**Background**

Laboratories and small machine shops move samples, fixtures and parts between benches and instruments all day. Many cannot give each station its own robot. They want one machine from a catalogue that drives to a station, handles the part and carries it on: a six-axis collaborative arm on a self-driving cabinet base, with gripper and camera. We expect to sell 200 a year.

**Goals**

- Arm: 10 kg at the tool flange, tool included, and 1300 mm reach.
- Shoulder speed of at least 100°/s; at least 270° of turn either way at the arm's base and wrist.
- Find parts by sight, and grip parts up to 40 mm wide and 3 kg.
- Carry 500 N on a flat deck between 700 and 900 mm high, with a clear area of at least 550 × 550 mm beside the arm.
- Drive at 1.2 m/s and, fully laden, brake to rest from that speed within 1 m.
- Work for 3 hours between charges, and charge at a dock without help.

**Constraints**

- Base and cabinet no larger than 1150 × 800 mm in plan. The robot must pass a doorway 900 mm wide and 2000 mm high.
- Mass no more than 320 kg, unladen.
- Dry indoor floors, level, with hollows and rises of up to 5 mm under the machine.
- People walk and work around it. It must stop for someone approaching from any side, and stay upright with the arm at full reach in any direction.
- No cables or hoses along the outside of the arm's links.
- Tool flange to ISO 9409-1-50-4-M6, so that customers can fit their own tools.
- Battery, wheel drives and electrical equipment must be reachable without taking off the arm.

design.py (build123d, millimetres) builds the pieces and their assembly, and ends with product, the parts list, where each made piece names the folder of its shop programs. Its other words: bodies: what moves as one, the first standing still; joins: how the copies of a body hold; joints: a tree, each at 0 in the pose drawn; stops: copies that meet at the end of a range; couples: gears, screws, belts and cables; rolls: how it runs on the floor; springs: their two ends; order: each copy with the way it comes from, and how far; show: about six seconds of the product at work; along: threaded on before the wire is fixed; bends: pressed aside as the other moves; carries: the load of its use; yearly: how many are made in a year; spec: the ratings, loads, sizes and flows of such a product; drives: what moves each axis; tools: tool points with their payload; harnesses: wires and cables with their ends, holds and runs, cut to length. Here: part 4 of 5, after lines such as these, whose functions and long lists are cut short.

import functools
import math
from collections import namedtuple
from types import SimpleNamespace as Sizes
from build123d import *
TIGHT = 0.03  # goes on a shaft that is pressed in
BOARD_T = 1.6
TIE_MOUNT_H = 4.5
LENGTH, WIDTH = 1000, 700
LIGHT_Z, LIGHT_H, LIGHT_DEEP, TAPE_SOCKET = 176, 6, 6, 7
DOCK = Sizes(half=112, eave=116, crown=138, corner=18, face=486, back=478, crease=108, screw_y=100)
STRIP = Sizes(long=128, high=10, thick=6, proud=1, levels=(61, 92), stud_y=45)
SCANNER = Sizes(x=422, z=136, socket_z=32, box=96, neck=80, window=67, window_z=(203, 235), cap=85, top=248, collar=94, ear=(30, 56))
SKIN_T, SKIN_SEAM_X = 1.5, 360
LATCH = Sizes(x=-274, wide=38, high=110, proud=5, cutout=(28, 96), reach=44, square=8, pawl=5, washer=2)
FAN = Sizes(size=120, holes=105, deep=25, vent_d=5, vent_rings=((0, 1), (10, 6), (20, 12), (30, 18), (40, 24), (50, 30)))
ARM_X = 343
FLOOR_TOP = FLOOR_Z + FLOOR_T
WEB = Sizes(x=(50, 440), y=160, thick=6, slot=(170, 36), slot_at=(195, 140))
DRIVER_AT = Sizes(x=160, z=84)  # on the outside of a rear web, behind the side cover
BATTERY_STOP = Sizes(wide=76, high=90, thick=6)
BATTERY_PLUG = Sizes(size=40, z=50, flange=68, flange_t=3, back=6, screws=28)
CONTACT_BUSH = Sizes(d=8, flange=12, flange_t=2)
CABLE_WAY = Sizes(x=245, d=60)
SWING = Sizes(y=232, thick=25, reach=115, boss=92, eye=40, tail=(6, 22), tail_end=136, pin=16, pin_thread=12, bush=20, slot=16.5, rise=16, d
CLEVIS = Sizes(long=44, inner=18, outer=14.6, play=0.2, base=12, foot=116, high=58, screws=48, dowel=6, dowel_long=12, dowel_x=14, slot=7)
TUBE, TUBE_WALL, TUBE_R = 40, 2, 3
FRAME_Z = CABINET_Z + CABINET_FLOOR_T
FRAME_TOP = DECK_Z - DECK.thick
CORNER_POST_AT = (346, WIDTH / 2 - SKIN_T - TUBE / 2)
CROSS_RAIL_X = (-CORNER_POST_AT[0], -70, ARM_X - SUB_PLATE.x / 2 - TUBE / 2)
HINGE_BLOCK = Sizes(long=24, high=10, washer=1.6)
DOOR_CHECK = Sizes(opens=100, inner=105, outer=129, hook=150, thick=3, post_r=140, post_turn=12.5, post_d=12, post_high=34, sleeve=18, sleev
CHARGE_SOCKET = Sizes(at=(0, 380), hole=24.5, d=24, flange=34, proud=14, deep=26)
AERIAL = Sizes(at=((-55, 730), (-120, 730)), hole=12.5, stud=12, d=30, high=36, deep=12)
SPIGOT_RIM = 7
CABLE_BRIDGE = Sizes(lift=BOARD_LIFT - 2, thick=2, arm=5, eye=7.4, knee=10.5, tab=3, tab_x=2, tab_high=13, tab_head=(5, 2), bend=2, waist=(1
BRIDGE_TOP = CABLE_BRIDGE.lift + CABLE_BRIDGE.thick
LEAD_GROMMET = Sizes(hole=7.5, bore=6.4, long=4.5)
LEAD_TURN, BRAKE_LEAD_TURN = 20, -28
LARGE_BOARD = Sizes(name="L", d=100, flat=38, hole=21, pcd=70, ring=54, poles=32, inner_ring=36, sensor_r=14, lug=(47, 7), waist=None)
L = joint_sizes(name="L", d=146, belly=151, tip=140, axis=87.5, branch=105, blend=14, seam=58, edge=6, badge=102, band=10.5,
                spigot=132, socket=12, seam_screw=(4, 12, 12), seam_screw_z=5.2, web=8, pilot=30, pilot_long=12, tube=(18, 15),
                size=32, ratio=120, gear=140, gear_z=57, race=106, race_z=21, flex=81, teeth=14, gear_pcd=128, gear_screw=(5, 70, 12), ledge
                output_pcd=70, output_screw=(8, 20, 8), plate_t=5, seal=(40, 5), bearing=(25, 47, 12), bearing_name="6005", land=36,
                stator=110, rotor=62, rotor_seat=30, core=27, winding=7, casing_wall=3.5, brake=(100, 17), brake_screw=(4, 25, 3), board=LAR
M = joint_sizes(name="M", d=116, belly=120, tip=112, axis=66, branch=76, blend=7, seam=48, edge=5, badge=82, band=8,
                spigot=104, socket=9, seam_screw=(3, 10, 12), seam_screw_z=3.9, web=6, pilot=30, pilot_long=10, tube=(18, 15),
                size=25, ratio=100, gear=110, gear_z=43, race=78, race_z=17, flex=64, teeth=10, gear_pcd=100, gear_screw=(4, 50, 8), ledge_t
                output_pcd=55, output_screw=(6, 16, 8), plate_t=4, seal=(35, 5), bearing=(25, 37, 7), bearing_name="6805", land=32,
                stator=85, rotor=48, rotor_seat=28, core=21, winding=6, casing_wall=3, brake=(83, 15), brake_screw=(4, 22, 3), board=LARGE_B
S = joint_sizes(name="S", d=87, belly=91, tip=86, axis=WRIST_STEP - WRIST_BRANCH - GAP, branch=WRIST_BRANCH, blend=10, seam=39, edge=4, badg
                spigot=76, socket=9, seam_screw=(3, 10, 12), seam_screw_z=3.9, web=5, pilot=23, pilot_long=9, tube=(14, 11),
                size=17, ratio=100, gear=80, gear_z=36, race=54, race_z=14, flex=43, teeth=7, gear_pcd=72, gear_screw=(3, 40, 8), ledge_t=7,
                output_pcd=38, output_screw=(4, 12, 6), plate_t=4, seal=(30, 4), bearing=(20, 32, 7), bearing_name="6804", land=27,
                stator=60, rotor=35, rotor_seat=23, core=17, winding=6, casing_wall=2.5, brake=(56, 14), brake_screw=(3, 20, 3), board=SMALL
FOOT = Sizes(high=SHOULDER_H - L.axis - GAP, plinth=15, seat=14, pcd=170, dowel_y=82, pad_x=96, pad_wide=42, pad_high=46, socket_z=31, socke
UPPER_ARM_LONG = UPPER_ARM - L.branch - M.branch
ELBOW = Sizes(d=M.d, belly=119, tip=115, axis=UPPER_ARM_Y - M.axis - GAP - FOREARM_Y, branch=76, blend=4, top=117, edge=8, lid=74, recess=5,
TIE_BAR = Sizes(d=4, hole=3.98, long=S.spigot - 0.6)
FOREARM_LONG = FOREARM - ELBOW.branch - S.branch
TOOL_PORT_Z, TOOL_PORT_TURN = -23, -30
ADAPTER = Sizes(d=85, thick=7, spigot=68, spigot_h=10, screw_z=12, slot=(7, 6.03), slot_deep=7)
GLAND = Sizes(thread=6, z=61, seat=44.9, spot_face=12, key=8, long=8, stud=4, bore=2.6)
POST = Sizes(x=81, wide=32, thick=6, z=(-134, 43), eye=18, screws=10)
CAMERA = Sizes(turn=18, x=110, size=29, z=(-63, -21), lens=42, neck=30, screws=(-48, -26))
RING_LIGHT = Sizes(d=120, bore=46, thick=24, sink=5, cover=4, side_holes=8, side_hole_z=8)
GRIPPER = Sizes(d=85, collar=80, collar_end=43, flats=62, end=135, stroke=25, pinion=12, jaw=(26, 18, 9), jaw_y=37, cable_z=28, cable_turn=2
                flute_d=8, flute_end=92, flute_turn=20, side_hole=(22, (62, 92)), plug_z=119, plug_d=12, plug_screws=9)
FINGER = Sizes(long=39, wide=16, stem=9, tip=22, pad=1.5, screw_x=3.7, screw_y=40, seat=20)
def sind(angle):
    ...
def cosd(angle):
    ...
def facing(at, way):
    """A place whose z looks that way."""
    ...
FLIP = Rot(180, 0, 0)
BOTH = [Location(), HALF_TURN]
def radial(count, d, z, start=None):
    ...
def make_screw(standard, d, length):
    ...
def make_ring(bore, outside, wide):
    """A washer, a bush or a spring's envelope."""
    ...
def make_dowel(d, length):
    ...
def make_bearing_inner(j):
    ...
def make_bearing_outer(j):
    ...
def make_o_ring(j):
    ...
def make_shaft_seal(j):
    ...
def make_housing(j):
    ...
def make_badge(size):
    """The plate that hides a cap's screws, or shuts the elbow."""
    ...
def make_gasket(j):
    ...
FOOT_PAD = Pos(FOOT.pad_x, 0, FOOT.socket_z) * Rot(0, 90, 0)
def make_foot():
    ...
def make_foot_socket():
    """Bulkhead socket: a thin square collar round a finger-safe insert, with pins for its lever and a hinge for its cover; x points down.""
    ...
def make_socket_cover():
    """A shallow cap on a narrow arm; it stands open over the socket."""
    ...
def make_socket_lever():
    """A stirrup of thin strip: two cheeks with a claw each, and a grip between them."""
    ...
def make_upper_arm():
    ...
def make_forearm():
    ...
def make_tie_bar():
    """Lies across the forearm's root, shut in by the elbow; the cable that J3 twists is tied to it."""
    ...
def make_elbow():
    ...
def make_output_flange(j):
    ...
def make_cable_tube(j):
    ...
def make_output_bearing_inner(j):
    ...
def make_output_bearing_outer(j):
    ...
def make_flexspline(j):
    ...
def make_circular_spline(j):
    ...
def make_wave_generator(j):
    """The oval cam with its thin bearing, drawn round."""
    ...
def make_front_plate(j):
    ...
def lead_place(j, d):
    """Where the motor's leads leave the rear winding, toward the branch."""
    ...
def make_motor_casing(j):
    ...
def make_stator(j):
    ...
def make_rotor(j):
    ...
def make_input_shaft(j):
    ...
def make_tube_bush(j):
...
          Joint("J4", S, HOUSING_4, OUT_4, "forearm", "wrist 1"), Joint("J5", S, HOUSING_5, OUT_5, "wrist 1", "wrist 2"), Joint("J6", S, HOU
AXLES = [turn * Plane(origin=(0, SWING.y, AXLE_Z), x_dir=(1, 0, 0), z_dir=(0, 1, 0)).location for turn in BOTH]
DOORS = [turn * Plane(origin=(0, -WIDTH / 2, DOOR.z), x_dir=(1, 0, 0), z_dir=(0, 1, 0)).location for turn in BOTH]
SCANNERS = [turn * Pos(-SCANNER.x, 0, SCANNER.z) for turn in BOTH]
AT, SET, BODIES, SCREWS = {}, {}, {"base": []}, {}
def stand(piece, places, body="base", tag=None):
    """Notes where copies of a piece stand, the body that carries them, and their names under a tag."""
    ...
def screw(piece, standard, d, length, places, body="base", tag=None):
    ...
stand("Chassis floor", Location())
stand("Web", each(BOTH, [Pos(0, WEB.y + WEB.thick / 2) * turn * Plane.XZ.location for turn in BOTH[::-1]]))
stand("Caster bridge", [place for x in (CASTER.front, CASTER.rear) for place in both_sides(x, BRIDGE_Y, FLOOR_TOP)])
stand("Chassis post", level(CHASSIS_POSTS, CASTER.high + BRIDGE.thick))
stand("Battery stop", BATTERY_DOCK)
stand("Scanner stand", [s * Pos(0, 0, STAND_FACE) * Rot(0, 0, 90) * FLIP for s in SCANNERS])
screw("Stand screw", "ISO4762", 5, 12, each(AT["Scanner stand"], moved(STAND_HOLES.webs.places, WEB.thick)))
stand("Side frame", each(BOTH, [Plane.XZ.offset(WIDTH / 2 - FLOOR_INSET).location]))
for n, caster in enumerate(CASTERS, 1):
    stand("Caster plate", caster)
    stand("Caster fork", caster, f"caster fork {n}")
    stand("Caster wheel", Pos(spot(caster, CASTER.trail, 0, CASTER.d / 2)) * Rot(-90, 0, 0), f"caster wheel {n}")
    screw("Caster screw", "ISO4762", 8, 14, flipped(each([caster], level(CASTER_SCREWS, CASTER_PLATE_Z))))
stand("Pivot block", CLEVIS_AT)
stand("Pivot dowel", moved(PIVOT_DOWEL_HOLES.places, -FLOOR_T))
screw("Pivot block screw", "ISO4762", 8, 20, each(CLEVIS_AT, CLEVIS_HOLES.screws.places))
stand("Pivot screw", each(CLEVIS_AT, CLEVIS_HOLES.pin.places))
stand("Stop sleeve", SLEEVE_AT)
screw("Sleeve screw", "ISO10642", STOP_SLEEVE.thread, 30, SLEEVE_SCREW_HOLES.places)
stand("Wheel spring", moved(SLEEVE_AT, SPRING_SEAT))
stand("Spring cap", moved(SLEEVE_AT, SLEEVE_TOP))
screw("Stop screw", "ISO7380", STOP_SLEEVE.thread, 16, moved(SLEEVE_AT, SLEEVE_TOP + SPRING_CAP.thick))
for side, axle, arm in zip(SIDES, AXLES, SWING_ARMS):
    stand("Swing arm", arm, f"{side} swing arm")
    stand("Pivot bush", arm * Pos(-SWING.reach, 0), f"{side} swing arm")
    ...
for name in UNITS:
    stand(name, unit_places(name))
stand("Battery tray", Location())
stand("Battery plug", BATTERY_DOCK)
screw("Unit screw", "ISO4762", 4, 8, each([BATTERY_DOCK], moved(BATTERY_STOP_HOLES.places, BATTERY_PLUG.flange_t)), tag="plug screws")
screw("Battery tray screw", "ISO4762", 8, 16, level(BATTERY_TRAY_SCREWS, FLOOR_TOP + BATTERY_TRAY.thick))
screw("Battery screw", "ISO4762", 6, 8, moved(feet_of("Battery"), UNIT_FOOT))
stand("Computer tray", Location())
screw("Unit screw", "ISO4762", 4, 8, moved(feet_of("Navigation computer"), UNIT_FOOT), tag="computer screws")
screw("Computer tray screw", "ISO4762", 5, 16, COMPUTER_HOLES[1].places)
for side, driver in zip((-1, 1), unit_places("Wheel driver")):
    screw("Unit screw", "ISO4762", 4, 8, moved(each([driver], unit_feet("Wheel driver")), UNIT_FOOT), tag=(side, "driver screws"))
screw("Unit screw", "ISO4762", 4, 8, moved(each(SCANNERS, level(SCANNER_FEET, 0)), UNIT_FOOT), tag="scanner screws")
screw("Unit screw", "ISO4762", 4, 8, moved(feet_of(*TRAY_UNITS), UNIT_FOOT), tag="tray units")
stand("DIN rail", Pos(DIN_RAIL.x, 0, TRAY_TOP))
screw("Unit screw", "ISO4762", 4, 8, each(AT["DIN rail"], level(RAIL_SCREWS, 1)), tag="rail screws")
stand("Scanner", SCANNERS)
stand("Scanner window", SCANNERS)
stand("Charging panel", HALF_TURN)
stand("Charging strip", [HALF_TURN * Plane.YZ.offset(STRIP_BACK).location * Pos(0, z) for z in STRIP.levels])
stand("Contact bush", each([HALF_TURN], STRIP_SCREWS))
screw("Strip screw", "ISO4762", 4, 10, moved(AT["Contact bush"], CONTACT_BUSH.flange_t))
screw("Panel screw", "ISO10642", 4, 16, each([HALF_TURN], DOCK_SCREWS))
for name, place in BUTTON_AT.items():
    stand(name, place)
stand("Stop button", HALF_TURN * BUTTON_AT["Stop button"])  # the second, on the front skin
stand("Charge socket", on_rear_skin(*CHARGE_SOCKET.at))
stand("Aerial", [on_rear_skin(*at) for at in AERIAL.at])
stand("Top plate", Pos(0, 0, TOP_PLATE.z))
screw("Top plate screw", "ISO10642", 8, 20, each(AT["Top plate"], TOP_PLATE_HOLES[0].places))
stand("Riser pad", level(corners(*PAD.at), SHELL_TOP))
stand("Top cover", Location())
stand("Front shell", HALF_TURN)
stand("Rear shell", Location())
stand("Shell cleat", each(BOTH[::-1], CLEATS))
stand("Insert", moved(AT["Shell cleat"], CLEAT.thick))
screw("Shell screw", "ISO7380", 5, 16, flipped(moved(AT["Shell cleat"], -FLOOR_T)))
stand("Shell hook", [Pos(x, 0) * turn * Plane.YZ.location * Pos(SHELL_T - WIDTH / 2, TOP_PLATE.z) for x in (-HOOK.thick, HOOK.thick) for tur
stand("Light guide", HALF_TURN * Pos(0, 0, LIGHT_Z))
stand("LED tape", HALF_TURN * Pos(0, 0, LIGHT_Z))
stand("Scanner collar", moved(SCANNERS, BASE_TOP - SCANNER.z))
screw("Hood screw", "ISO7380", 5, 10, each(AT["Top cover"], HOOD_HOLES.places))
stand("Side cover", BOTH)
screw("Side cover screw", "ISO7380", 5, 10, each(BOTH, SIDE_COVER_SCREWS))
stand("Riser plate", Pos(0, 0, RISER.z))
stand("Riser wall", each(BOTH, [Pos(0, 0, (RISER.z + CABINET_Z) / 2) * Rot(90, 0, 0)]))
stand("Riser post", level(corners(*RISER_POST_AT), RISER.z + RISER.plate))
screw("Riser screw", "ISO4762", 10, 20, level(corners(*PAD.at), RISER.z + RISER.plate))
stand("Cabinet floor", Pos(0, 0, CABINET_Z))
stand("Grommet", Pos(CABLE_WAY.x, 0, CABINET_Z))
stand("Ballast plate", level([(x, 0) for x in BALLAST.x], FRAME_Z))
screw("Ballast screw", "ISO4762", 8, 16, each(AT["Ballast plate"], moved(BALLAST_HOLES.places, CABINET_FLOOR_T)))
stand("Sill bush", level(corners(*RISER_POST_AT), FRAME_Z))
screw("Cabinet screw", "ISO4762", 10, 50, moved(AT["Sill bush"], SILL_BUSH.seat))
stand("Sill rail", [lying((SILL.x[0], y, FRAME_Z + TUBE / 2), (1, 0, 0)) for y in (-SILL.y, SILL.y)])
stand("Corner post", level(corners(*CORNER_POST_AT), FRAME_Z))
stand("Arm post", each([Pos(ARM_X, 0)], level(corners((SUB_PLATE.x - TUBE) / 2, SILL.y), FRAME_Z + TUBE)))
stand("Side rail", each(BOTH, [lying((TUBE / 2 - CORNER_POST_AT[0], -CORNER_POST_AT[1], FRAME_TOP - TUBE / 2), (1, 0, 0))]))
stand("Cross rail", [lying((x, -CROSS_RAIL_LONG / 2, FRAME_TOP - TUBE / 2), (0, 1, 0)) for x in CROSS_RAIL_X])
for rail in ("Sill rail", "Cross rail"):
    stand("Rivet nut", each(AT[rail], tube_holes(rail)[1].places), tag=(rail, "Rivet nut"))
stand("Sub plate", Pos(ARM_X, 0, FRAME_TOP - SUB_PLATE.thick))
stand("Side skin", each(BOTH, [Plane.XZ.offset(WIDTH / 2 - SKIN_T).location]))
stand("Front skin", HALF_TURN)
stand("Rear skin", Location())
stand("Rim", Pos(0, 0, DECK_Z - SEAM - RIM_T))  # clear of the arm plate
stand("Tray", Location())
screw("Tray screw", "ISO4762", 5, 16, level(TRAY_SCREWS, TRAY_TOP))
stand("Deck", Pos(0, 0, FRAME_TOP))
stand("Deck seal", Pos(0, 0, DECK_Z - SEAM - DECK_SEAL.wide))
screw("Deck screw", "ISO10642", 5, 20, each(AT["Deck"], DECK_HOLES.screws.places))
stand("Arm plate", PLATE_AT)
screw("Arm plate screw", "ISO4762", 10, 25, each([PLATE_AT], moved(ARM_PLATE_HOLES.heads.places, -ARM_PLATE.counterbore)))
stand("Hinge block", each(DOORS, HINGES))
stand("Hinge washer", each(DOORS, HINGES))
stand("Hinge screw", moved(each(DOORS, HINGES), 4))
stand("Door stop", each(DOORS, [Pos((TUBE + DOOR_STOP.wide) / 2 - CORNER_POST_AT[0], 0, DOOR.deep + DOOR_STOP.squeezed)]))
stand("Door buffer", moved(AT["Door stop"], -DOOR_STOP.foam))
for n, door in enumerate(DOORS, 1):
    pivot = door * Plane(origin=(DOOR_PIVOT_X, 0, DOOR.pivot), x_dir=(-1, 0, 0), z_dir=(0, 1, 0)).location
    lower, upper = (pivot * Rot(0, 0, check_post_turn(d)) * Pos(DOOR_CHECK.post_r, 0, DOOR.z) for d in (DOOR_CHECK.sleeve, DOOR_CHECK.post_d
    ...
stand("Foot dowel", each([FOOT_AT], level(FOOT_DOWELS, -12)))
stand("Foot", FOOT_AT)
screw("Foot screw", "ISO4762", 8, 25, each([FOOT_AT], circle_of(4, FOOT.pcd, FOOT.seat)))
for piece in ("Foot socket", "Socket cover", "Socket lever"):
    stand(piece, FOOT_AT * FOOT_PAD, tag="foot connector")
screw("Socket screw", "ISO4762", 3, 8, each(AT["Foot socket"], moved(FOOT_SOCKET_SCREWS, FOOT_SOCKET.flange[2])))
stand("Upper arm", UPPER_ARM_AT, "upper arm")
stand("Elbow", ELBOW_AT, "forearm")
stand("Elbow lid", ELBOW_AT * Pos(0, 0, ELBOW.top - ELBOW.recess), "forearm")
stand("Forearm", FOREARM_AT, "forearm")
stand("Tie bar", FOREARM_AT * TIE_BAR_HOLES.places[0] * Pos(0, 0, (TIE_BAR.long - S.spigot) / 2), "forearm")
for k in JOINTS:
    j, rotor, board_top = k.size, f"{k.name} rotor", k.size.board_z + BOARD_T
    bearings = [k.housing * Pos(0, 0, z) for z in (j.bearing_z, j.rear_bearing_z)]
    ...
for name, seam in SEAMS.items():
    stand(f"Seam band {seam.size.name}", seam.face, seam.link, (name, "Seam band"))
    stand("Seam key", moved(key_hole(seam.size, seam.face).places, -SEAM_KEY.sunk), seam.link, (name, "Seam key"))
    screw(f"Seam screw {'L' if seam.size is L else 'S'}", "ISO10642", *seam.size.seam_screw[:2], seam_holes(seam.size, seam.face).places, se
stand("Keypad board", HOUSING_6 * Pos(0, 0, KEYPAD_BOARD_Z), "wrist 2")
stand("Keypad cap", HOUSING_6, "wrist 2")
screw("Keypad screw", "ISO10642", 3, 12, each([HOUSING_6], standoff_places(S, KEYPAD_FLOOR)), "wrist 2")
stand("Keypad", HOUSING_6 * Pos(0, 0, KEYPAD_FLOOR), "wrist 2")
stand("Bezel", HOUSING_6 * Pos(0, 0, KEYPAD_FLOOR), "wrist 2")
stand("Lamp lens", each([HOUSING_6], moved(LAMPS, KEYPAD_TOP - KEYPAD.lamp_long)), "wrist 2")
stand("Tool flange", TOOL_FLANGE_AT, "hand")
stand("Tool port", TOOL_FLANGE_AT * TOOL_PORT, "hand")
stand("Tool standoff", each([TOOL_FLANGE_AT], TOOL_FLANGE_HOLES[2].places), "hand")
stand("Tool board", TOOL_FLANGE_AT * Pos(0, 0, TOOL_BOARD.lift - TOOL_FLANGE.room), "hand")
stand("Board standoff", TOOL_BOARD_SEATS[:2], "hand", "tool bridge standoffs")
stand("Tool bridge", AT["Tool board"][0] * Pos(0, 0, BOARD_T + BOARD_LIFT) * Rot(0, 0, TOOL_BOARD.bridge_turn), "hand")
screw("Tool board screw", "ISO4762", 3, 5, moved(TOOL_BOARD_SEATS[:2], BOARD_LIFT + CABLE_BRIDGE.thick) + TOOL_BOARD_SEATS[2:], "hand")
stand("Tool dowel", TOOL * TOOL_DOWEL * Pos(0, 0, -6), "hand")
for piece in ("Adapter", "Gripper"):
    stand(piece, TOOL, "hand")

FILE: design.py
screw("Adapter screw", "ISO4762", 6, 16, each([TOOL], moved(ADAPTER_HOLES.heads.places, -ADAPTER_HOLES.heads.depth)), "hand")
screw("Gripper screw", "ISO10642", 4, 12, each([TOOL], radial(4, GRIPPER.collar, ADAPTER.screw_z, 0)), "hand")
stand("Gripper pinion", TOOL, "gripper pinion")
for n, turn in enumerate(BOTH, 1):
    stand("Jaw", TOOL * turn, f"finger {n}")
    stand("Finger", TOOL * turn, f"finger {n}")
    stand("Finger pad", TOOL * turn * Pos(0, GRIPPER.stroke, JAW_FACE + FINGER.long - FINGER.tip / 2) * Rot(-90, 0, 0), f"finger {n}")
    screw("Finger screw", "ISO4762", 3, 25, each([TOOL * turn], moved(JAW_THREADS.places, FINGER.seat)), f"finger {n}")

# Camera
for piece in ("Camera bracket", "Camera post", "Camera", "Ring light"):
    stand(piece, CAMERA_AT, "wrist 2")
stand("Lens", CAMERA_AT * Pos(CAMERA.x, 0), "wrist 2")
stand("Camera gland", HOUSING_6 * GLAND_SEAT, "wrist 2")
screw("Bracket screw", "ISO4762", 4, 16, each([CAMERA_AT], BRACKET_HOLES.foot.places), "wrist 2")
screw("Post screw", "ISO10642", 4, 12, each([CAMERA_AT], POST_HOLES[0].places), "wrist 2")
screw("Camera screw", "ISO7380", 3, 12, each([CAMERA_AT], POST_HOLES[1].places), "wrist 2")
screw("Light screw", "ISO4762", 3, 25, each([CAMERA_AT], moved(POST_HOLES[2].places, RING_LIGHT.thick - RING_LIGHT.sink)), "wrist 2")


def copies(name, piece=None):
    piece = make_screw(*SCREWS[name]) if piece is None else piece
    return [place * piece for place in AT[name]]


# ================================================================ wiring
# 48 V battery rail: 50 Ah pack, 35 A fuse, blind-mate plug, 32 A breaker. The navigation computer reads the pack on CAN.
# On and off: the power button closes the pack's own on/off input. Once it opens, the pack warns the computer and cuts every rail 20 s later. It does so too at a tenth of its charge, until the button is worked again.
# Charging: the strips and the socket on the rear skin each feed a fused 15 A port behind an ideal diode. Both are dead to the touch, and a charger's voltage wakes a flat pack with no help from the computer.
# 48 V drive rail: through both contactors in series and the inrush limiter. 20 A fuse: arm controller; 10 A fuses: wheel drivers.
# Arm bus, 48 V with CAN: the controller's electronic fuse is set to 9 A (20 A for a second), for AWG18 up to J4; a 5 A fuse at each wrist board's inlet, for AWG22 beyond; 1.5 A on the tool board.
# Amps listed are continuous: the L, M and S motors take 14, 10.5 and 3 A at rated torque (AWG16 PTFE bears 15.6 A, an MR30 plug 15), and 21, 15 and 6 A for a second.
# 24 V logic rail, never cut by a stop: 240 W converter behind the breaker. 5 A fuse: navigation computer (scanners, LED tape, wheel drivers' logic and brakes).
# 3 A fuses: arm controller's logic, router, vision computer, safety relay, two fans.
# Each joint's drive board takes the bus and hands it on; it runs that motor (plug J3), that 24 V brake (plug J4, at half duty, behind a 0.5 A fuse),
# both encoders (chips under the board) and, on the last axis, the keypad (plug J5).
# The tool board makes 24 V 1 A and RS-485 for the gripper.
# Camera line: one twisted pair (100BASE-T1) brings the pictures to the vision computer, and takes 24 V 0.4 A up to camera and ring light. It runs with the bus, on pins 5 and 6, and leaves the last drive board by plug J6.
# The bus crosses each joint as loose, fine-stranded PTFE wires, tied at both ends; a full turn twists AWG18 by 1860 degrees a metre (it bears 2020), and AWG22 by 2750 (2990).
# Each wheel driver runs its motor, encoder and brake. The wheel release button takes the wheels' torque off and opens their brakes from the 24 V rail, so that the robot can be pushed.
# Protective stop: a scanner's field opens the arm controller's safeguard input and the wheel drivers' safe stop. The arm stops under power in 0.5 s, the laden base in 1.1 s on a flat floor.
# Only a stop from an end field clears by itself. The riser hides a wedge at each door, and side fields close it in all round: a stop from these holds until the reset button is pressed, as after switching on.
# Emergency stop: either button stops them likewise, and 1.2 s later the safety relay drops both contactors. It resets by hand, and only if both mirror contacts have closed.
# Freeing a person: while the arm release button is held, the controller's 24 V reach the dead arm bus through a diode. That runs the boards, but not their bridges, whose gate supply is cut under 34 V;
# a second person bears the arm, and opens one brake at a time from the keypad.
# The router has two aerials on the rear skin.
CUT = {  # free lengths between ends and holds
    "J1 motor": [110], "J1 brake": [60], "J2 motor": [110], "J2 brake": [60], "J3 motor": [90], "J3 brake": [55], "J4 motor": [85], "J4 brake": [55], "J5 motor": [85],
    "J5 brake": [55], "J6 motor": [85], "J6 brake": [55], "Arm supply": [355, 265, 485, 170], "Bus to J1": [50, 290, 85], "Bus J1 to J2": [39, 295, 50],
    "Bus J2 to J3": [39, 130, 448, 100, 39], "Bus J3 to J4": [50, 260, 450, 90, 31], "Bus J4 to J5": [44, 209, 31], "Bus J5 to J6": [44, 209, 31],
    "Bus J6 to tool": [44, 143, 9.7], "Keypad lead": [95], "Tool port": [50], "Tool cable": [160, 80], "Ring light cable": [85], "Battery lead": [140, 62, 560, 125],
    "Battery data": [140, 130, 195], "Breaker to contactor": [115], "Contactor link": [120], "Contactor to limiter": [115], "Limiter to fuses": [120], "Controller supply": [230],
    "Converter supply": [350], "Logic supply": [130], "left driver supply": [105, 520], "left driver bus": [105, 185], "left wheel motor": [255, 105],
    "left wheel feedback": [250, 105], "right driver supply": [105, 520], "right driver bus": [105, 185], "right wheel motor": [255, 105], "right wheel feedback": [250, 105],
    "Front scanner": [155, 130, 123, 130, 123, 165], "Rear scanner": [180], "LED tape lead": [240, 125, 130, 125, 130, 125, 160], "Navigation supply": [445],
    "Scanner safety outputs": [455, 110], "Navigation network": [420, 475], "Power button lead": [150, 105, 665, 210], "Stop button lead": [190, 250, 185],
    "Reset button lead": [190, 250, 130], "Front stop lead": [120, 425, 145, 145, 185], "Safety relay supply": [120], "Contactor coil 1": [90, 115, 160, 135], "Contactor coil 2": [105, 115, 99, 140],
    "Controller logic supply": [225], "Controller stop inputs": [205], "Router supply": [75, 130, 130, 210], "Controller network": [285], "Fan lead 1": [65, 150, 255, 270, 360],
    "Fan lead 2": [65, 150, 255, 190, 145, 145, 150], "Charging lead": [90, 155], "Charge socket lead": [210, 465, 165], "Wheel release lead": [510, 160],
    "Arm release lead": [270, 245], "Aerial lead 1": [345, 305, 230], "Aerial lead 2": [310, 275, 185], "Camera lead": [100, 95], "Vision network": [185, 125, 125, 175],
    "Vision supply": [255],
}
HARNESSES, MOUNTS = [], {}


def plug(copy, by, place, **more):
    return {"on": copy, "by": by, "at": spot(place), "out": way(place), "row": way(place, 1, 0, 0), **more}


def port(name, socket, n=1, **more):
    by, x, y = UNITS[name].ports[socket]
    return plug(f"{name}-{n}", by, AT[name][n - 1] * Pos(x, y, UNITS[name].size[2] + SOCKET_H), **({"pitch": 9} if by == "ferrule" else {"keyed": "marked sleeve"}), **more)


def header(board, ref, **more):
    return {"board": SET[board][0], "ref": ref, **more}


def tie(host, at, normal, along, bundle=4):
    """A cable tie on a self-adhesive mount."""
    place = Plane(origin=at, x_dir=along, z_dir=normal).location
    stand("Tie mount", place, next(body for body, carried in BODIES.items() if host in carried))
    MOUNTS[SET["Tie mount"][-1]] = host
    return {"tie": SET["Tie mount"][-1], "at": spot(place, z=TIE_MOUNT_H + bundle / 2 + 0.2), "along": list(along)}


def along_web(side, z, *places, bundle=4):
    webs = {1: ("Web-1", "Web-2"), -1: ("Web-4", "Web-3")}[side]
    return [tie(webs[x > 0], (x, side * WEB.y, z), (0, -side, 0), (1, 0, 0), bundle) for x in places]


def on_post(n, normal, z, along, bundle=4):
    return tie(f"Arm post-{n}", (*spot(AT["Arm post"][n - 1], *Vector(normal) * TUBE / 2)[:2], z), normal, along, bundle)


def on_controller(at, normal, along, bundle=4):
    """at: two coordinates in the face that looks that way."""
    u, k = UNITS["Arm controller"], normal.index(1)
    face = list(u.at.position)[k] + u.size[k] / (1 if k == 2 else 2)
    return tie("Arm controller-1", (*at[:k], face, *at[k:]), normal, along, bundle)


def over_driver(n, name, bundle):
    """From a wheel driver's plug round to a tie on top of its case, and through the web's slot, clear of its edges and of the spring."""
    side, (_, high, deep), x = 2 * n - 3, UNITS["Wheel driver"].size, DRIVER_AT.x + DRIVER_PORTS[name][1]
    top, face = DRIVER_AT.z + high / 2, WEB.y + WEB.thick + deep
    return [(x + 2, side * (face + 36), top - 18), tie(f"Wheel driver-{n}", (x, side * (face - deep / 2), top), (0, 0, 1), (0, -side, 0), bundle), (x, side * (WEB.y - 15), top + 12)]


def arched(first, last, z):
    return [[*[round(a + share * (b - a), 1) for a, b in zip(first["at"][:2], last["at"][:2])], z] for share in (0.15, 0.85)]


def lead(name, after, first, last, course, wires=(), cable=None, cover=None, loose=0):
    """A harness with two ends. course: its points and holds, or the height of a plain arch; wires: (net, size and colour, amps) from pin 1 on; loose: the hold at which the cover begins."""
    lengths, holds = iter(CUT.get(name, [0] * 9)), {}
    via = ["a", next(lengths)]
    for item in course if isinstance(course, list) else arched(first, last, course):
        if isinstance(item, dict):
            holds[f"h{len(holds) + 1}"] = item
        via += [f"h{len(holds)}", next(lengths)] if isinstance(item, dict) else [list(item)]
    cores = {"cables": [{**cable, "from": "a", "to": "b"}]} if cable else {"wires": [[net, f"a.{pin}", f"b.{pin}", size, amps] for pin, (net, size, amps) in enumerate(wires, 1)]}
    begin = via.index(f"h{loose}") if loose else 0
    runs = [via[:begin + 1]] * bool(loose) + [{"via": via[begin:] + ["b"], **({"cover": cover} if cover else {})}]
    HARNESSES.append({"name": name, "after": after, "ends": {"a": first, "b": last}, "holds": holds, "runs": runs, **cores})


def pair(plus, size, amps, minus="GND"):
    return [(plus, f"{size} red", amps), (minus, f"{size} black", amps)]


def signals(nets, size="AWG24", amps=0.1):
    return [(net, f"{size} {colour}", amps) for net, colour in zip(nets.split(), ("yellow", "green", "white", "brown", "grey", "blue", "pink", "violet"))]


def bus(size, amps, plus="+48V"):
    return pair(plus, size, amps) + signals("CANH CANL", "AWG22 PTFE flex" if amps > 2 else "AWG26 PTFE flex")


def camera_pair(size="AWG22 PTFE flex"):
    return [("CAMP", f"{size} blue", 0.4), ("CAMN", f"{size} white", 0.4)]


def within(place, *points):
    return [spot(place, *point) for point in points]


def on_bridge(k, x=0.0, y=0.0, **more):
    return {"tie": SET[k.name, "Cable bridge"][0], "at": spot(k.housing, x, y, k.size.board_z + BOARD_T + BRIDGE_TOP + 5), "along": way(k.housing), **more}


def down_the_tube(k, beyond=8, **more):
    """From the board's tube-side plug to the tie on the cable bridge, and along the axis through the joint."""
    top, reach = k.size.board_z + BOARD_T, 0.335 * k.size.board.d
    return [*within(k.housing, (0, -0.85 * reach, top + 25), (0, -0.5 * reach, top + 30), (0, -0.12 * reach, top + 25)), on_bridge(k, **more), *within(k.housing, (0, 0, top / 2), (0, 0, -beyond))]


def down_the_branch(k, bundle, **more):
    """From the board's branch-side plug to the tie on the cable bridge's outer tab, and past the motor into the branch."""
    j, top = k.size, k.size.board_z + BOARD_T
    x, y = j.board.lug[0] + bundle / 2 + 0.2, j.board.lug[1]
    return [*within(k.housing, (j.board.flat - 4, -4, top + 25), (x - 3, y - 2, top + 24)), on_bridge(k, x, y, **more),
            *within(k.housing, (j.casing / 2 + 4, 0, j.brake_z + 4), (j.casing / 2 + 7, 0, (j.brake_z + j.axis) / 2), (j.branch - 14, 0, j.axis))]


def in_spigot(link, j, z, bundle):
    """Bedded in silicone adhesive in the bore of a link's end."""
    return {"by": "glue", "on": f"{link}-1", "at": spot(AT[link][0], SPIGOT_RIM - j.spigot / 2 + bundle / 2 + 0.3, 0, z), "along": way(AT[link][0])}


K1, K2, K3, K4, K5, K6 = JOINTS
THREADED = {"fitted_in_place": True}


def drive_plug(k, ref, **more):
    return header((k.name, "Drive board"), ref, keyed="marked sleeve", **more)


for k in JOINTS:
    j, top, board = k.size, k.size.board_z + BOARD_T, SET[k.name, "Drive board"][0]
    size, amps = {"L": ("AWG16 PTFE", 14), "M": ("AWG16 PTFE", 10.5), "S": ("AWG22 PTFE", 3)}[j.name]
    r, turn = j.casing / 2 + 4, k.housing * Rot(0, 0, LEAD_TURN)
    lead(f"{k.name} motor", board, plug(SET[k.name, "Stator"][0], "lead", k.housing * lead_place(j, j.stator - 5), row=way(turn, 0, 1, 0), pitch=2.1 if amps > 3 else 1.3),
         drive_plug(k, "J3", **THREADED), within(turn, (r + 3, 0, j.wall_z + 4), (r - 1, 0, top - 4), (r - 2, 1, top + 18), (j.board.flat + 1, 3, top + 24)),
         [(phase, f"{size} {colour}", amps) for phase, colour in zip("UVW", ("red", "white", "black"))], cover="sleeve")
    r = max(j.brake[0] / 2 + 5, j.board.flat + 7)
    lead(f"{k.name} brake", board, plug(SET[k.name, "Brake"][0], "lead", k.housing * radial(1, j.brake[0], j.brake_end - 5, BRAKE_LEAD_TURN)[0], pitch=1.2), drive_plug(k, "J4"),
         within(k.housing * Rot(0, 0, BRAKE_LEAD_TURN), (r, 0, top - 6), (r - 1, 0, top + 12), (j.board.flat + 2, -2, top + 16)), pair("COIL", "AWG26 PTFE", 0.33, "BRAKE"))

# The arm is fed from below, through the deck, and its outer socket stays empty. The two plugs behind that socket are one in-line pair
FOOT_PLUGS = [FOOT_AT * FOOT_PAD * Pos(x, 0, L.throat / 2 - FOOT.pad_x) * FLIP * Rot(0, 0, 90) for x in (-6.5, 6.5)]
HARNESSES.append({
    "name": "Arm supply", "after": "Socket screw-1",
    "ends": {"a": port("Arm controller", "arm"), "b": plug("Foot socket-1", "Mini-Fit 2x3", FOOT_PLUGS[1]), "c": port("Vision computer", "camera")},
    "holds": {"rail": tie("Cross rail-3", (CROSS_RAIL_X[2], 0, FRAME_TOP - TUBE), (0, 0, -1), (1, 0, 0), 7), "lid": on_controller((-90, 140), (0, 0, 1), (0, 1, 0))},
    "runs": [{"via": via, "cover": "twisted"} for via in (
        ["a", CUT["Arm supply"][0], [38, 0, 520], [120, 0, 700], "rail", CUT["Arm supply"][1], [ARM_X - 20, 0, 748], [ARM_X, 0, 790], [ARM_X + 15, 0, 829], "b"],
        ["rail", CUT["Arm supply"][2], [110, 8, 715], [-20, 40, 590], [-85, 100, 478], "lid", CUT["Arm supply"][3], [-90, 215, 455], "c"])],
    "wires": [[net, f"a.{pin}", f"b.{pin}", size, amps] for pin, (net, size, amps) in enumerate(bus("AWG16 silicone", 7.3), 1)]
             + [[net, f"c.{pin}", f"b.{pin + 4}", size, amps] for pin, (net, size, amps) in enumerate(camera_pair(), 1)]})
lead("Bus to J1", "@J1", drive_plug(K1, "J1", **THREADED), plug("Foot socket-1", "Mini-Fit 2x3", FOOT_PLUGS[0], after="Socket screw-1"),
     down_the_tube(K1, 30) + [(ARM_X - 25, -15, 842), {**tie("Arm plate-1", spot(FOOT_AT, -12, -34), (0, 0, 1), (1, 0, 0), 4.6), "after": "Socket screw-1"}, (ARM_X + 22, -15, 835)],
     bus("AWG18 PTFE flex", 7.3) + camera_pair())
lead("Bus J1 to J2", "@J2", drive_plug(K1, "J2"), drive_plug(K2, "J1", **THREADED), down_the_branch(K1, 3.5)[:-1] + down_the_tube(K2, 25)[::-1], bus("AWG18 PTFE flex", 5.5) + camera_pair())
lead("Bus J2 to J3", "Upper arm-1", drive_plug(K2, "J2", after="@J3", **THREADED), drive_plug(K3, "J2", after="@J3", **THREADED),
     down_the_branch(K2, 4.6, after="@J3")[:-1] + [in_spigot("Upper arm", L, -2, 5.6), in_spigot("Upper arm", M, UPPER_ARM_LONG + 2, 5.6)] + down_the_branch(K3, 4.6, after="@J3")[-2::-1],
     bus("AWG18 silicone", 3.7) + camera_pair(), cover="twisted")
lead("Bus J3 to J4", "Tie bar-1", drive_plug(K3, "J1", after="@J4", **THREADED), drive_plug(K4, "J2", after="@J4", **THREADED),
     down_the_tube(K3, after="@J4") + within(ELBOW_AT, (8, 0, ELBOW.axis - 18), (ELBOW.branch - 35, 0, ELBOW.axis + 3))
     + [{"tie": "Tie bar-1", "at": spot(FOREARM_AT, -TIE_BAR.d - 0.2, 0, -S.seam_screw_z), "along": way(FOREARM_AT)}, in_spigot("Forearm", S, FOREARM_LONG + 2, 4)]
     + down_the_branch(K4, 3.5, after="@J4")[-2::-1], bus("AWG18 PTFE flex", 2.5, "+48V>FEED") + camera_pair(), cover="twisted", loose=2)
lead("Bus J4 to J5", "@J5", drive_plug(K4, "J1"), drive_plug(K5, "J2", **THREADED), down_the_tube(K4) + down_the_branch(K5, 2.4)[::-1], bus("AWG22 PTFE flex", 2, "+48V>FEED") + camera_pair())
lead("Bus J5 to J6", "@J6", drive_plug(K5, "J1"), drive_plug(K6, "J2", **THREADED), down_the_tube(K5) + down_the_branch(K6, 2.4)[::-1], bus("AWG22 PTFE flex", 1.5, "+48V>FEED") + camera_pair())
lead("Bus J6 to tool", "Tool board-1", drive_plug(K6, "J1", after="@tool flange", **THREADED), header("Tool board", "J1"),
     down_the_tube(K6, 0, after="@tool flange") + [{"tie": "Tool bridge-1", "at": spot(AT["Tool bridge"][0], z=CABLE_BRIDGE.tab_high - 3.5), "along": way(TOOL_FLANGE_AT), "after": "Tool bridge-1"}],
     bus("AWG22 PTFE flex", 0.6, "+48V>FEED"))
lead("Keypad lead", "@J6", drive_plug(K6, "J5"), header("Keypad board", "J1"), within(HOUSING_6 * Pos(0, 0, S.board_z), (-26, -14, 18), (-14, -6, 16), (-10, 10, 12), (-2, 26, 16), (-14, 24, 24)),
     signals("+3V3 GND KEYS LAMP", "AWG28 PTFE", 0.02))
lead("Tool port", "Tool port-1", plug("Tool port-1", "lead", AT["Tool port"][0] * Pos(0, 0, -8) * FLIP, pitch=1), header("Tool board", "J2", **THREADED),
     within(TOOL_FLANGE_AT, (26, 2, -16), (17, 7, -11)), signals("+24V GND A B", "AWG26 PTFE", 0.9))
# The port has RS-485 on pins 1 and 2, 24 V on 5 and ground on 8. Plug and cable turn with the flange, inside the camera post.
lead("Tool cable", "Finger screw-1", plug("Tool port-1", "M8 8", AT["Tool port"][0] * Pos(0, 0, 3), exit=way(TOOL * Rot(0, 0, -TOOL_PORT_TURN), 0, 1, 0)),
     plug("Gripper-1", "lead", TOOL * radial(1, GRIPPER.collar + 4, GRIPPER.cable_z, GRIPPER.cable_turn)[0]),
     [*within(TOOL, (26, 66, -26), (-6, 58, -14), (-36, 32, -4)), {"by": "tape", "on": "Adapter-1", "at": spot(TOOL, -ADAPTER.d / 2 - 2), "along": way(TOOL, 0, 1, 0)},
      *within(TOOL, (-39, -30, 2), (-33, -45, 16))], cable={"kind": "4x0.14 sensor cable", "d": 3.5, "amps": 0.45})
lead("Camera lead", "Light screw-1", plug("Camera-1", "lead", CAMERA_AT * facing((CAMERA.x - 9, CAMERA.size / 2, -52), (0, 1, 0)), pitch=1), drive_plug(K6, "J6", **THREADED),
     [*within(CAMERA_AT, (90, 25, -53), (70, 21, -62), (60, 20, -90)), {"by": "Camera gland-1", "at": spot(AT["Camera gland"][0], z=GLAND.long - 3), "along": way(AT["Camera gland"][0])},
      *within(HOUSING_6, (-36.5, 0, GLAND.z + 14), (-39.5, 0, S.board_z), (-36, 0, S.board_z + 18))], camera_pair("AWG26 PTFE"), cover="twisted")

lead("Ring light cable", "Light screw-1", plug("Ring light-1", "lead", CAMERA_AT * Pos(CAMERA.x - 20, 26, POST.z[1]) * FLIP),
     plug("Camera-1", "JST GH 2", CAMERA_AT * facing((CAMERA.x - 9, CAMERA.size / 2, -30), (0, 1, 0))), within(CAMERA_AT, (CAMERA.x - 14, 27, -15)), pair("+24V", "AWG26", 0.25), cover="sleeve")

IN_BASE, IN_CABINET, LATER = SET["scanner screws"][-1], "Aerial-2", {"after": "Aerial-2"}
ETHERNET = {"kind": "Cat6 patch cable", "d": 5, "amps": 0.1}
SCANNER_CABLE = {"kind": "8x0.14 screened cable", "d": 5, "amps": 0.5}


def up_the_riser(lane, radius=17):
    x, y = CABLE_WAY.x + radius * cosd(lane), radius * sind(lane)
    return [(round(x), round(y), z) for z in (SHELL_TOP - 10, FRAME_Z + 30)]


def on_floor(y, *places, bundle=4):
    return [tie("Chassis floor-1", (x, y, FLOOR_TOP), (0, 0, 1), (1, 0, 0), bundle) for x in places]


# The lugs go on the panel on the bench; the lead is long enough to plug in with the panel a hand's breadth off.
LUGS = {end: {"on": f"Strip screw-{1 + 2 * n}", "by": "ring M4", "at": [CONTACT_BUSH.flange_t - DOCK.back, STRIP.stud_y, z], "out": [0, 1, 0], "row": [1, 0, 0]} for n, (end, z) in enumerate(zip("ab", STRIP.levels))}
HARNESSES.append({
    "name": "Charging lead", "after": "Strip screw-1", "ends": {**LUGS, "c": plug("Battery-1", "XT60", AT["Battery"][0] * BATTERY_SOCKETS["charge"] * Pos(0, 0, SOCKET_H), after="@charging panel")},
    "holds": {"y": {"at": [-443, 45, 77], "along": [0, -1, 0]}},
    "runs": [*[[end, CUT["Charging lead"][0], [-459, 88, lug["at"][2]], "y"] for end, lug in LUGS.items()],
             {"via": ["y", CUT["Charging lead"][1], [-445, -10, 77], [-464, -58, 78], "c"], "cover": "braid"}],
    "wires": [["CHARGE-", "a.1", "c.2", "AWG14 silicone black", 15], ["CHARGE+", "b.1", "c.1", "AWG14 silicone red", 15]]})
PLUG_BACK = BATTERY_DOCK * Pos(0, 0, BATTERY_STOP.thick + BATTERY_PLUG.back)
lead("Battery lead", IN_BASE, plug("Battery plug-1", "lead", PLUG_BACK * Pos(-6, -8), pitch=9), port("Breaker", "in", **LATER),
     [(10, -4, 85), *on_floor(0, 80, 140, bundle=10.6), (220, -10, 90), *up_the_riser(250), (225, -80, 430), on_post(1, (-1, 0, 0), 450, (0, -1, 0), 10.6), (175, -215, 440)], pair("+48V", "AWG10 silicone", 28))
lead("Battery data", IN_BASE, plug("Battery plug-1", "lead", PLUG_BACK * Pos(13, -8), pitch=2), port("Navigation computer", "battery"),
     [(10, 20, 82), *on_floor(27, 80, 205), (250, 27, 100), (305, 27, 132)], signals("CANH CANL GND"), cover="twisted")
lead("Charge socket lead", IN_BASE, plug("Battery plug-1", "lead", PLUG_BACK * Pos(8, 10), pitch=6), plug("Charge socket-1", "screw", AT["Charge socket"][0] * Pos(0, 0, -CHARGE_SOCKET.deep) * FLIP, pitch=8, **LATER),
     [(30, 22, 98), *on_floor(54, 140, bundle=7.3), (215, 45, 85), *up_the_riser(0, 3), (295, 0, 312), {**tie("Cabinet floor-1", (360, 0, FRAME_Z), (0, 0, 1), (1, 0, 0), 7.3), **LATER}, (420, 0, 340)],
     pair("CHARGER+", "AWG14 silicone", 15, "CHARGER-"))
lead("Breaker to contactor", IN_CABINET, port("Breaker", "out"), port("Contactor", "a"), 430, pair("+48V", "AWG10 silicone", 24))
lead("Contactor link", IN_CABINET, port("Contactor", "b"), port("Contactor", "b", 2), 430, pair("+48V", "AWG10 silicone", 24))
lead("Contactor to limiter", IN_CABINET, port("Contactor", "a", 2), port("Inrush limiter", "in"), 425, pair("+48V", "AWG10 silicone", 24))
lead("Limiter to fuses", IN_CABINET, port("Inrush limiter", "out"), port("Drive fuse block", "in"), 420, pair("+48V", "AWG10 silicone", 24))
lead("Controller supply", IN_CABINET, port("Drive fuse block", "arm"), port("Arm controller", "supply"), 505, pair("+48V", "AWG12 silicone", 10))
lead("Converter supply", IN_CABINET, port("Breaker", "tap"), port("Converter", "in"), 455, pair("+48V", "AWG10 silicone", 4))
lead("Logic supply", IN_CABINET, port("Converter", "out"), port("Logic fuse block", "in"), 448, pair("+24V", "AWG16", 8))
for n, (side, lane) in enumerate((("left", 200), ("right", 150)), 1):
    motor, axle, s = f"Wheel gearmotor-{3 - n}", AXLES[2 - n], 2 * n - 3
    lead(f"{side} driver supply", IN_BASE, port("Wheel driver", "supply", n), port("Drive fuse block", side, **LATER),
         [*over_driver(n, "supply", 6.3), (220, 50 * s, 145), *up_the_riser(lane), (215, 14 * s, 400), (175, 17 * s, 415)], pair("+48V", "AWG16", 7), cover="braid")
    lead(f"{side} driver bus", IN_BASE, port("Wheel driver", "bus", n), port("Navigation computer", f"{side} drive"),
         [*over_driver(n, "bus", 4), (275, 80 * s, 140)], signals("CANH CANL GND +24V SAFE1 SAFE2"), cover="twisted")
    lead(f"{side} wheel motor", IN_BASE, plug(motor, "Mini-Fit 2x2", axle * MOTOR_SOCKETS["motor"]), port("Wheel driver", "motor", n),
         [(25, 110 * s, 160), (125, 110 * s, 152), *over_driver(n, "motor", 7.5)[::-1]],
         [(net, f"AWG16 silicone {colour}", amps) for net, colour, amps in (("U", "red", 8), ("V", "white", 8), ("W", "black", 8), ("FE", "green-yellow", 0))], cover="braid")
    lead(f"{side} wheel feedback", IN_BASE, plug(motor, "Micro-Fit 2x3", axle * MOTOR_SOCKETS["feedback"]), port("Wheel driver", "feedback", n),
         [(20, 64 * s, 146), (115, 90 * s, 128), *over_driver(n, "feedback", 4)[::-1]],
         signals("+5V GND DATA+ DATA- BRAKE+ BRAKE-", "AWG24 silicone", 0.3), cover="twisted")
lead("Front scanner", "Sleeve screw-1", plug("Scanner-1", "M12 8", SCANNERS[0] * facing((0, SCANNER.box / 2, SCANNER.socket_z), (0, 1, 0)), after=IN_BASE), port("Navigation computer", "front scanner", after=IN_BASE),
     [(-405, 130, 172), *along_web(1, 170, -307, -182, -62, 62, 182, bundle=5), (275, 110, 150)], cable=SCANNER_CABLE)
lead("Rear scanner", IN_BASE, plug("Scanner-2", "M12 8", SCANNERS[1] * facing((0, SCANNER.box / 2, SCANNER.socket_z), (0, 1, 0))), port("Navigation computer", "rear scanner"),
     [(405, -130, 168), (355, -125, 160), (335, -97, 130)], cable=SCANNER_CABLE)
# The LED tape is plugged in while the front shell stands a hand's breadth off; the slack then lies on the scanner stand.
lead("LED tape lead", IN_BASE, plug("LED tape-1", "JST PH 2", facing((LIGHT_DEEP + 1 + TAPE_SOCKET - LENGTH / 2, 0, LIGHT_Z + LIGHT_H / 2), (1, 0, 0)), row=[0, 1, 0]),
     port("Navigation computer", "lights"),
     [(-478, -40, 172), (-450, -75, 160), (-410, -85, 150), (-420, -105, 148), (-458, -115, 146), tie("Scanner stand-1", (-420, -135, SCANNER.z), (0, 0, 1), (1, 0, 0)),
      *along_web(-1, 170, -307, -182, -62, 62, 182), (285, -110, 140)], pair("+24V", "AWG24", 0.25))
lead("Navigation supply", IN_BASE, port("Navigation computer", "supply"), port("Logic fuse block", "base", **LATER), [(285, 38, 132), *up_the_riser(100), (210, 80, 400), (172, 110, 410)], pair("+24V", "AWG20", 3.2))
lead("Scanner safety outputs", IN_BASE, port("Navigation computer", "safety"), port("Safety relay", "scanners", **LATER),
     [(285, 14, 132), *up_the_riser(50), (230, 90, 420), on_post(4, (-1, 0, 0), 445, (0, 1, 0)), (165, 195, 445)], signals("END1 END2 SIDE1 SIDE2 STOP1 STOP2 MONITOR GND"), cover="braid")
lead("Navigation network", IN_BASE, port("Navigation computer", "net"), port("Router", "base", **LATER),
     [*up_the_riser(305)[1:], (262, -70, 370), on_post(1, (1, 0, 0), 390, (0, -1, 0), 5), (220, -260, 410), (20, -245, 440), (-55, -226, 425)], cable=ETHERNET)


def button_end(name, **more):
    return plug(f"{name}-1", "screw", BUTTON_AT[name] * Pos(0, 0, -40) * FLIP, pitch=4, **more)


lead("Power button lead", IN_BASE, plug("Battery plug-1", "lead", PLUG_BACK * Pos(-12, 10), pitch=2), button_end("Power button", **LATER),
     [(10, -22, 95), *on_floor(-27, 80, 180), (215, -25, 110), *up_the_riser(180, 6), (380, -130, 400), on_post(2, (-1, 0, 0), 530, (0, 0, 1)), (430, -40, 595)], signals("ON1 ON2"), cover="twisted")
lead("Wheel release lead", IN_BASE, port("Navigation computer", "release"), button_end("Wheel release button", **LATER),
     [(285, -10, 132), *up_the_riser(0), (400, -105, 380), on_post(2, (0, 1, 0), 450, (0, 0, 1)), (425, -70, 530)], signals("RELEASE GND"), cover="twisted")
lead("Arm release lead", IN_CABINET, port("Arm controller", "release"), button_end("Arm release button"),
     [(55, 65, 520), on_post(4, (0, -1, 0), 540, (1, 0, 0)), (400, 50, 540)], [("+24V", "AWG20 red", 1.2), ("RESCUE", "AWG20 orange", 1.2)], cover="braid")
for n, aerial in enumerate(AT["Aerial"], 1):
    lead(f"Aerial lead {n}", IN_CABINET, plug(f"Aerial-{n}", "lead", aerial * Pos(0, 0, -AERIAL.deep) * FLIP), port("Router", f"aerial {n}"),
         [spot(aerial, z=-80), (330, -175, 720 - 30 * n), on_post(1, (0, -1, 0), 680 - 30 * n, (-1, 0, 0), 2.8), (140, -180, 590 - 30 * n),
          on_controller((40, -115 - 22 * n), (0, 0, 1), (-1, 0, 0), 2.8), (-10, -160 - 12 * n, 478), (50 * n - 125, -200, 440)], cable={"kind": "RG174 coax", "d": 2.8, "amps": 0.1})
for name, socket, nets, z in (("Stop button", "stop", "S11 S12 S21 S22", 690), ("Reset button", "reset", "S33 S34", 620)):
    lead(f"{name} lead", IN_CABINET, button_end(name), port("Safety relay", socket),
         [(425, 40, z + 25), on_post(3, (-1, 0, 0), z, (0, 1, 0)), (380, 195, z - 30), on_post(4, (0, 1, 0), z - 130, (-1, 0, 0)), (180, 205, 460)], signals(nets), cover="braid")
lead("Front stop lead", IN_CABINET, plug("Stop button-2", "screw", AT["Stop button"][1] * Pos(0, 0, -40) * FLIP, pitch=4), port("Safety relay", "front stop"),
     [tie("Cross rail-1", (CROSS_RAIL_X[0], 0, FRAME_TOP - TUBE), (0, 0, -1), (1, 0, 0)), (-308, 20, 722), (-302, 110, 590), (-300, 178, 480),
      *[on_controller((x, 445), (0, 1, 0), (1, 0, 0)) for x in (-250, -110, 30)], (95, 195, 465), (145, 217, 458)], signals("S41 S42 S51 S52"), cover="braid")
lead("Safety relay supply", IN_CABINET, port("Logic fuse block", "relay"), port("Safety relay", "supply"), 432, pair("+24V", "AWG20", 1))
for n, contactor in enumerate(AT["Contactor"], 1):
    end = contactor.position.Y
    lead(f"Contactor coil {n}", IN_CABINET, port("Safety relay", f"coil {n}"), port("Contactor", "coil", n),
         [(85, 190, 435), *[on_controller((y, 470 - 22 * n), (1, 0, 0), (0, -1, 0)) for y in (140, 30, end + 45)], (120, end + 6, 450)], pair("COIL", "AWG22", 0.3) + signals("MIRROR1 MIRROR2", "AWG22"))
lead("Controller logic supply", IN_CABINET, port("Logic fuse block", "arm"), port("Arm controller", "logic"), 500, pair("+24V", "AWG20", 1.7))
lead("Controller stop inputs", IN_CABINET, port("Safety relay", "arm"), port("Arm controller", "safety"), 500, signals("GUARD1 GUARD2 STOP1 STOP2"), cover="braid")
lead("Router supply", IN_CABINET, port("Logic fuse block", "router"), port("Router", "supply"),
     [(85, 135, 405), *[on_controller((y, 400), (1, 0, 0), (0, -1, 0)) for y in (100, -25, -150)], (40, -240, 395), (-30, -260, 385)], pair("+24V", "AWG20", 0.25))
lead("Controller network", IN_CABINET, port("Router", "arm"), port("Arm controller", "net"), 530, cable=ETHERNET)
lead("Vision network", IN_CABINET, port("Router", "vision"), port("Vision computer", "net"),
     [(-160, -215, 450), *[on_controller((-160, y), (0, 0, 1), (0, 1, 0), 5) for y in (-120, 0, 120)], (-160, 215, 455)], cable=ETHERNET)
lead("Vision supply", IN_CABINET, port("Logic fuse block", "vision"), port("Vision computer", "supply"), [(108, 172, 420), (65, 195, 435), (-25, 230, 425)], pair("+24V", "AWG20", 1.5))
for n, (door, post, onward) in enumerate(zip(DOORS, ("Corner post-2", "Corner post-4"), (
        [(300, -270, 400), (220, -220, 470), on_post(1, (-1, 0, 0), 480, (0, 1, 0)), (190, 60, 460), (140, 108, 420)],
        [(-310, 230, 400), *[on_controller((x, 420), (0, 1, 0), (1, 0, 0)) for x in (-250, -110, 30)], (125, 145, 420)])), 1):
    lead(f"Fan lead {n}", SET["Hinge screw"][2 * n - 1], plug(f"Fan-{n}", "lead", door * facing((FAN.size / 2, 0, 10), (1, 0, 0)), pitch=1.6), port("Logic fuse block", f"fan {n}"),
         [*[tie(f"Door-{n}", spot(door, x, 0, SKIN_T), way(door), way(door, 1, 0, 0)) for x in (120, 265)], spot(door, 295, 10, 35), spot(door, 335, 30, 55),
          tie(post, spot(door, CORNER_POST_AT[0], 80, SKIN_T + TUBE), way(door), (0, 0, -1)), *onward], pair("+24V", "AWG24 flex", 0.13))


if __name__ == "__main__":
    assembly = Compound(children=[
        *copies("Chassis floor", make_chassis_floor()),  # Chassis floor
        *copies("Web", make_web()),  # Web
        *copies("Caster bridge", make_caster_bridge()),  # Caster bridge
        *copies("Chassis post", make_post(POSTS["Chassis post"])),  # Chassis post
        *copies("Battery stop", make_battery_stop()),  # Battery stop
        *copies("Scanner stand", make_scanner_stand()),  # Scanner stand
        *copies("Stand screw"),  # Stand screw
        *copies("Side frame", make_side_frame()),  # Side frame
        *copies("Caster plate", make_caster_plate()),  # Caster plate
        *copies("Caster fork", make_caster_fork()),  # Caster fork
        *copies("Caster wheel", make_caster_wheel()),  # Caster wheel
        *copies("Caster screw"),  # Caster screw
        *copies("Pivot block", make_pivot_block()),  # Pivot block
        *copies("Pivot dowel", make_dowel(CLEVIS.dowel, CLEVIS.dowel_long)),  # Pivot dowel
        *copies("Pivot block screw"),  # Pivot block screw
        *copies("Pivot screw", make_shoulder_screw(SWING.pin, PIVOT_SHOULDER, SWING.pin_thread, CLEVIS.inner)),  # Pivot screw
        *copies("Stop sleeve", make_stop_sleeve()),  # Stop sleeve
        *copies("Sleeve screw"),  # Sleeve screw
        *copies("Wheel spring", make_wheel_spring()),  # Wheel spring
        *copies("Spring cap", make_spring_cap()),  # Spring cap
        *copies("Stop screw"),  # Stop screw
        *copies("Swing arm", make_swing_arm()),  # Swing arm
        *copies("Pivot bush", make_ring(SWING.pin, SWING.bush + TIGHT, SWING.thick)),  # Pivot bush
        *copies("Wheel gearmotor", make_gearmotor()),  # Wheel gearmotor
        *copies("Gearmotor screw"),  # Gearmotor screw
        *copies("Gearmotor output", make_gearmotor_output()),  # Gearmotor output
        *copies("Wheel hub", make_wheel_hub()),  # Wheel hub
        *copies("Tyre", make_tyre()),  # Tyre
        *copies("Wheel screw"),  # Wheel screw
        *copies("Battery", make_unit("Battery")),  # Battery
        *copies("Wheel driver", make_unit("Wheel driver")),  # Wheel driver
        *copies("Navigation computer", make_unit("Navigation computer")),  # Navigation computer
        *copies("Arm controller", make_unit("Arm controller")),  # Arm controller
        *copies("Router", make_unit("Router")),  # Router
        *copies("Vision computer", make_unit("Vision computer")),  # Vision computer
        *copies("Breaker", make_unit("Breaker")),  # Breaker
        *copies("Contactor", make_unit("Contactor")),  # Contactor
        *copies("Inrush limiter", make_unit("Inrush limiter")),  # Inrush limiter
        *copies("Drive fuse block", make_unit("Drive fuse block")),  # Drive fuse block
        *copies("Converter", make_unit("Converter")),  # Converter
        *copies("Logic fuse block", make_unit("Logic fuse block")),  # Logic fuse block
        *copies("Safety relay", make_unit("Safety relay")),  # Safety relay
        *copies("Battery tray", make_battery_tray()),  # Battery tray
        *copies("Battery plug", make_battery_plug()),  # Battery plug
        *copies("Battery tray screw"),  # Battery tray screw
        *copies("Battery screw"),  # Battery screw
        *copies("Computer tray", make_computer_tray()),  # Computer tray
        *copies("Computer tray screw"),  # Computer tray screw
        *copies("Unit screw"),  # Unit screw
        *copies("DIN rail", make_din_rail()),  # DIN rail
        *copies("Scanner", make_scanner()),  # Scanner
        *copies("Scanner window", make_scanner_window()),  # Scanner window
        *copies("Charging panel", make_charging_panel()),  # Charging panel
        *copies("Charging strip", make_charging_strip()),  # Charging strip
        *copies("Contact bush", make_contact_bush()),  # Contact bush
        *copies("Strip screw"),  # Strip screw
        *copies("Panel screw"),  # Panel screw
        *copies("Stop button", make_button(40, 28)),  # Stop button
        *copies("Reset button", make_button(23, 10)),  # Reset button
        *copies("Power button", make_button(23, 10)),  # Power button
        *copies("Arm release button", make_button(23, 10)),  # Arm release button
        *copies("Wheel release button", make_button(23, 10)),  # Wheel release button
        *copies("Charge socket", make_charge_socket()),  # Charge socket
        *copies("Aerial", make_aerial()),  # Aerial
        *copies("Top plate", make_top_plate()),  # Top plate
        *copies("Top plate screw"),  # Top plate screw
        *copies("Riser pad", make_post(POSTS["Riser pad"])),  # Riser pad
        *copies("Top cover", make_top_cover()),  # Top cover
        *copies("Front shell", make_front_shell()),  # Front shell
        *copies("Rear shell", make_rear_shell()),  # Rear shell
        *copies("Shell cleat", make_shell_cleat()),  # Shell cleat
        *copies("Insert", make_insert()),  # Insert
        *copies("Shell screw"),  # Shell screw
        *copies("Shell hook", make_shell_hook()),  # Shell hook
        *copies("Light guide", make_light_guide()),  # Light guide
        *copies("LED tape", make_led_tape()),  # LED tape
        *copies("Scanner collar", make_scanner_collar()),  # Scanner collar
        *copies("Hood screw"),  # Hood screw
        *copies("Side cover", make_side_cover()),  # Side cover
        *copies("Side cover screw"),  # Side cover screw
        *copies("Riser plate", make_riser_plate()),  # Riser plate
        *copies("Riser wall", make_riser_wall()),  # Riser wall
        *copies("Riser post", make_post(POSTS["Riser post"])),  # Riser post
        *copies("Riser screw"),  # Riser screw
        *copies("Cabinet floor", make_cabinet_floor()),  # Cabinet floor
        *copies("Grommet", make_grommet()),  # Grommet
        *copies("Ballast plate", make_ballast_plate()),  # Ballast plate
        *copies("Ballast screw"),  # Ballast screw
        *copies("Cabinet screw"),  # Cabinet screw
        *copies("Sill rail", make_frame_tube("Sill rail")),  # Sill rail
        *copies("Sill bush", make_sill_bush()),  # Sill bush
        *copies("Corner post", make_frame_tube("Corner post")),  # Corner post
        *copies("Arm post", make_frame_tube("Arm post")),  # Arm post
        *copies("Side rail", make_frame_tube("Side rail")),  # Side rail
        *copies("Cross rail", make_frame_tube("Cross rail")),  # Cross rail
        *copies("Rivet nut", make_rivet_nut()),  # Rivet nut
        *copies("Sub plate", make_sub_plate()),  # Sub plate
        *copies("Side skin", make_side_skin()),  # Side skin
        *copies("Front skin", make_front_skin()),  # Front skin
        *copies("Rear skin", make_rear_skin()),  # Rear skin
        *copies("Rim", make_rim()),  # Rim
        *copies("Tray", make_tray()),  # Tray
        *copies("Tray screw"),  # Tray screw

        *copies("Deck", make_deck()),  # Deck
        *copies("Deck seal", make_deck_seal()),  # Deck seal
        *copies("Deck screw"),  # Deck screw
        *copies("Arm plate", make_arm_plate()),  # Arm plate
        *copies("Arm plate screw"),  # Arm plate screw
        *copies("Hinge block", make_hinge_block()),  # Hinge block
        *copies("Hinge washer", make_ring(6.4, 12, HINGE_BLOCK.washer)),  # Hinge washer
        *copies("Hinge screw", make_shoulder_screw(6, 4, 5, 9.5)),  # Hinge screw
        *copies("Door stop", make_door_stop()),  # Door stop
        *copies("Door buffer", make_door_buffer()),  # Door buffer
        *copies("Check post", make_check_post()),  # Check post
        *copies("Check sleeve", make_ring(DOOR_CHECK.post_d - 0.3, DOOR_CHECK.sleeve, DOOR_CHECK.sleeve_long)),  # Check sleeve
        *copies("Door", make_door()),  # Door
        *copies("Door check", make_door_check()),  # Door check
        *copies("Latch", make_latch()),  # Latch
        *copies("Latch spindle", make_latch_spindle()),  # Latch spindle
        *copies("Latch pawl", make_latch_pawl()),  # Latch pawl
        *copies("Pawl washer", make_ring(5.3, 15, LATCH.washer)),  # Pawl washer
        *copies("Pawl screw"),  # Pawl screw
        *copies("Fan", make_fan()),  # Fan
        *copies("Fan filter", make_fan_filter()),  # Fan filter
        *copies("Fan screw"),  # Fan screw
        *copies("Foot dowel", make_dowel(8, 20)),  # Foot dowel
        *copies("Foot", make_foot()),  # Foot
        *copies("Foot screw"),  # Foot screw
        *copies("Foot socket", make_foot_socket()),  # Foot socket
        *copies("Socket cover", make_socket_cover()),  # Socket cover
        *copies("Socket lever", make_socket_lever()),  # Socket lever
        *copies("Socket screw"),  # Socket screw
        *copies("Upper arm", make_upper_arm()),  # Upper arm
        *copies("Elbow", make_elbow()),  # Elbow
        *copies("Elbow lid", make_badge(ELBOW.lid)),  # Elbow lid
        *copies("Forearm", make_forearm()),  # Forearm
        *copies("Tie bar", make_tie_bar()),  # Tie bar
        *copies("Housing L", make_housing(L)),  # Housing L
        *copies("Motor casing L", make_motor_casing(L)),  # Motor casing L
        *copies("Stator L", make_stator(L)),  # Stator L
        *copies("Front plate L", make_front_plate(L)),  # Front plate L
        *copies("Output bearing outer L", make_output_bearing_outer(L)),  # Output bearing outer L
        *copies("Circular spline L", make_circular_spline(L)),  # Circular spline L
        *copies("Brake L", make_brake(L)),  # Brake L
        *copies("Output flange L", make_output_flange(L)),  # Output flange L
        *copies("Cable tube L", make_cable_tube(L)),  # Cable tube L
        *copies("Output bearing inner L", make_output_bearing_inner(L)),  # Output bearing inner L
        *copies("Flexspline L", make_flexspline(L)),  # Flexspline L
        *copies("Input shaft L", make_input_shaft(L)),  # Input shaft L
        *copies("Rotor L", make_rotor(L)),  # Rotor L
        *copies("Wave generator L", make_wave_generator(L)),  # Wave generator L
        *copies("Brake disc L", make_brake_disc(L)),  # Brake disc L
        *copies("Bearing inner L", make_bearing_inner(L)),  # Bearing inner L
        *copies("Bearing outer L", make_bearing_outer(L)),  # Bearing outer L
        *copies("Bearing shim L", make_bearing_shim(L)),  # Bearing shim L
        *copies("Tube bush L", make_tube_bush(L)),  # Tube bush L
        *copies("Shaft seal L", make_shaft_seal(L)),  # Shaft seal L
        *copies("O ring L", make_o_ring(L)),  # O ring L
        *copies("Motor encoder ring L", make_motor_encoder_ring(L)),  # Motor encoder ring L
        *copies("Output encoder ring L", make_output_encoder_ring(L)),  # Output encoder ring L
        *copies("Drive board L", make_drive_board(LARGE_BOARD)),  # Drive board L
        *copies("Cable bridge L", make_cable_bridge(LARGE_BOARD)),  # Cable bridge L
        *copies("Cap gasket L", make_gasket(L)),  # Cap gasket L
        *copies("Lead grommet", make_ring(LEAD_GROMMET.bore, LEAD_GROMMET.hole + 0.3, LEAD_GROMMET.long)),  # Lead grommet
        *copies("Gear screw L"),  # Gear screw L
        *copies("Output screw L"),  # Output screw L
        *copies("Brake screw L"),  # Brake screw L
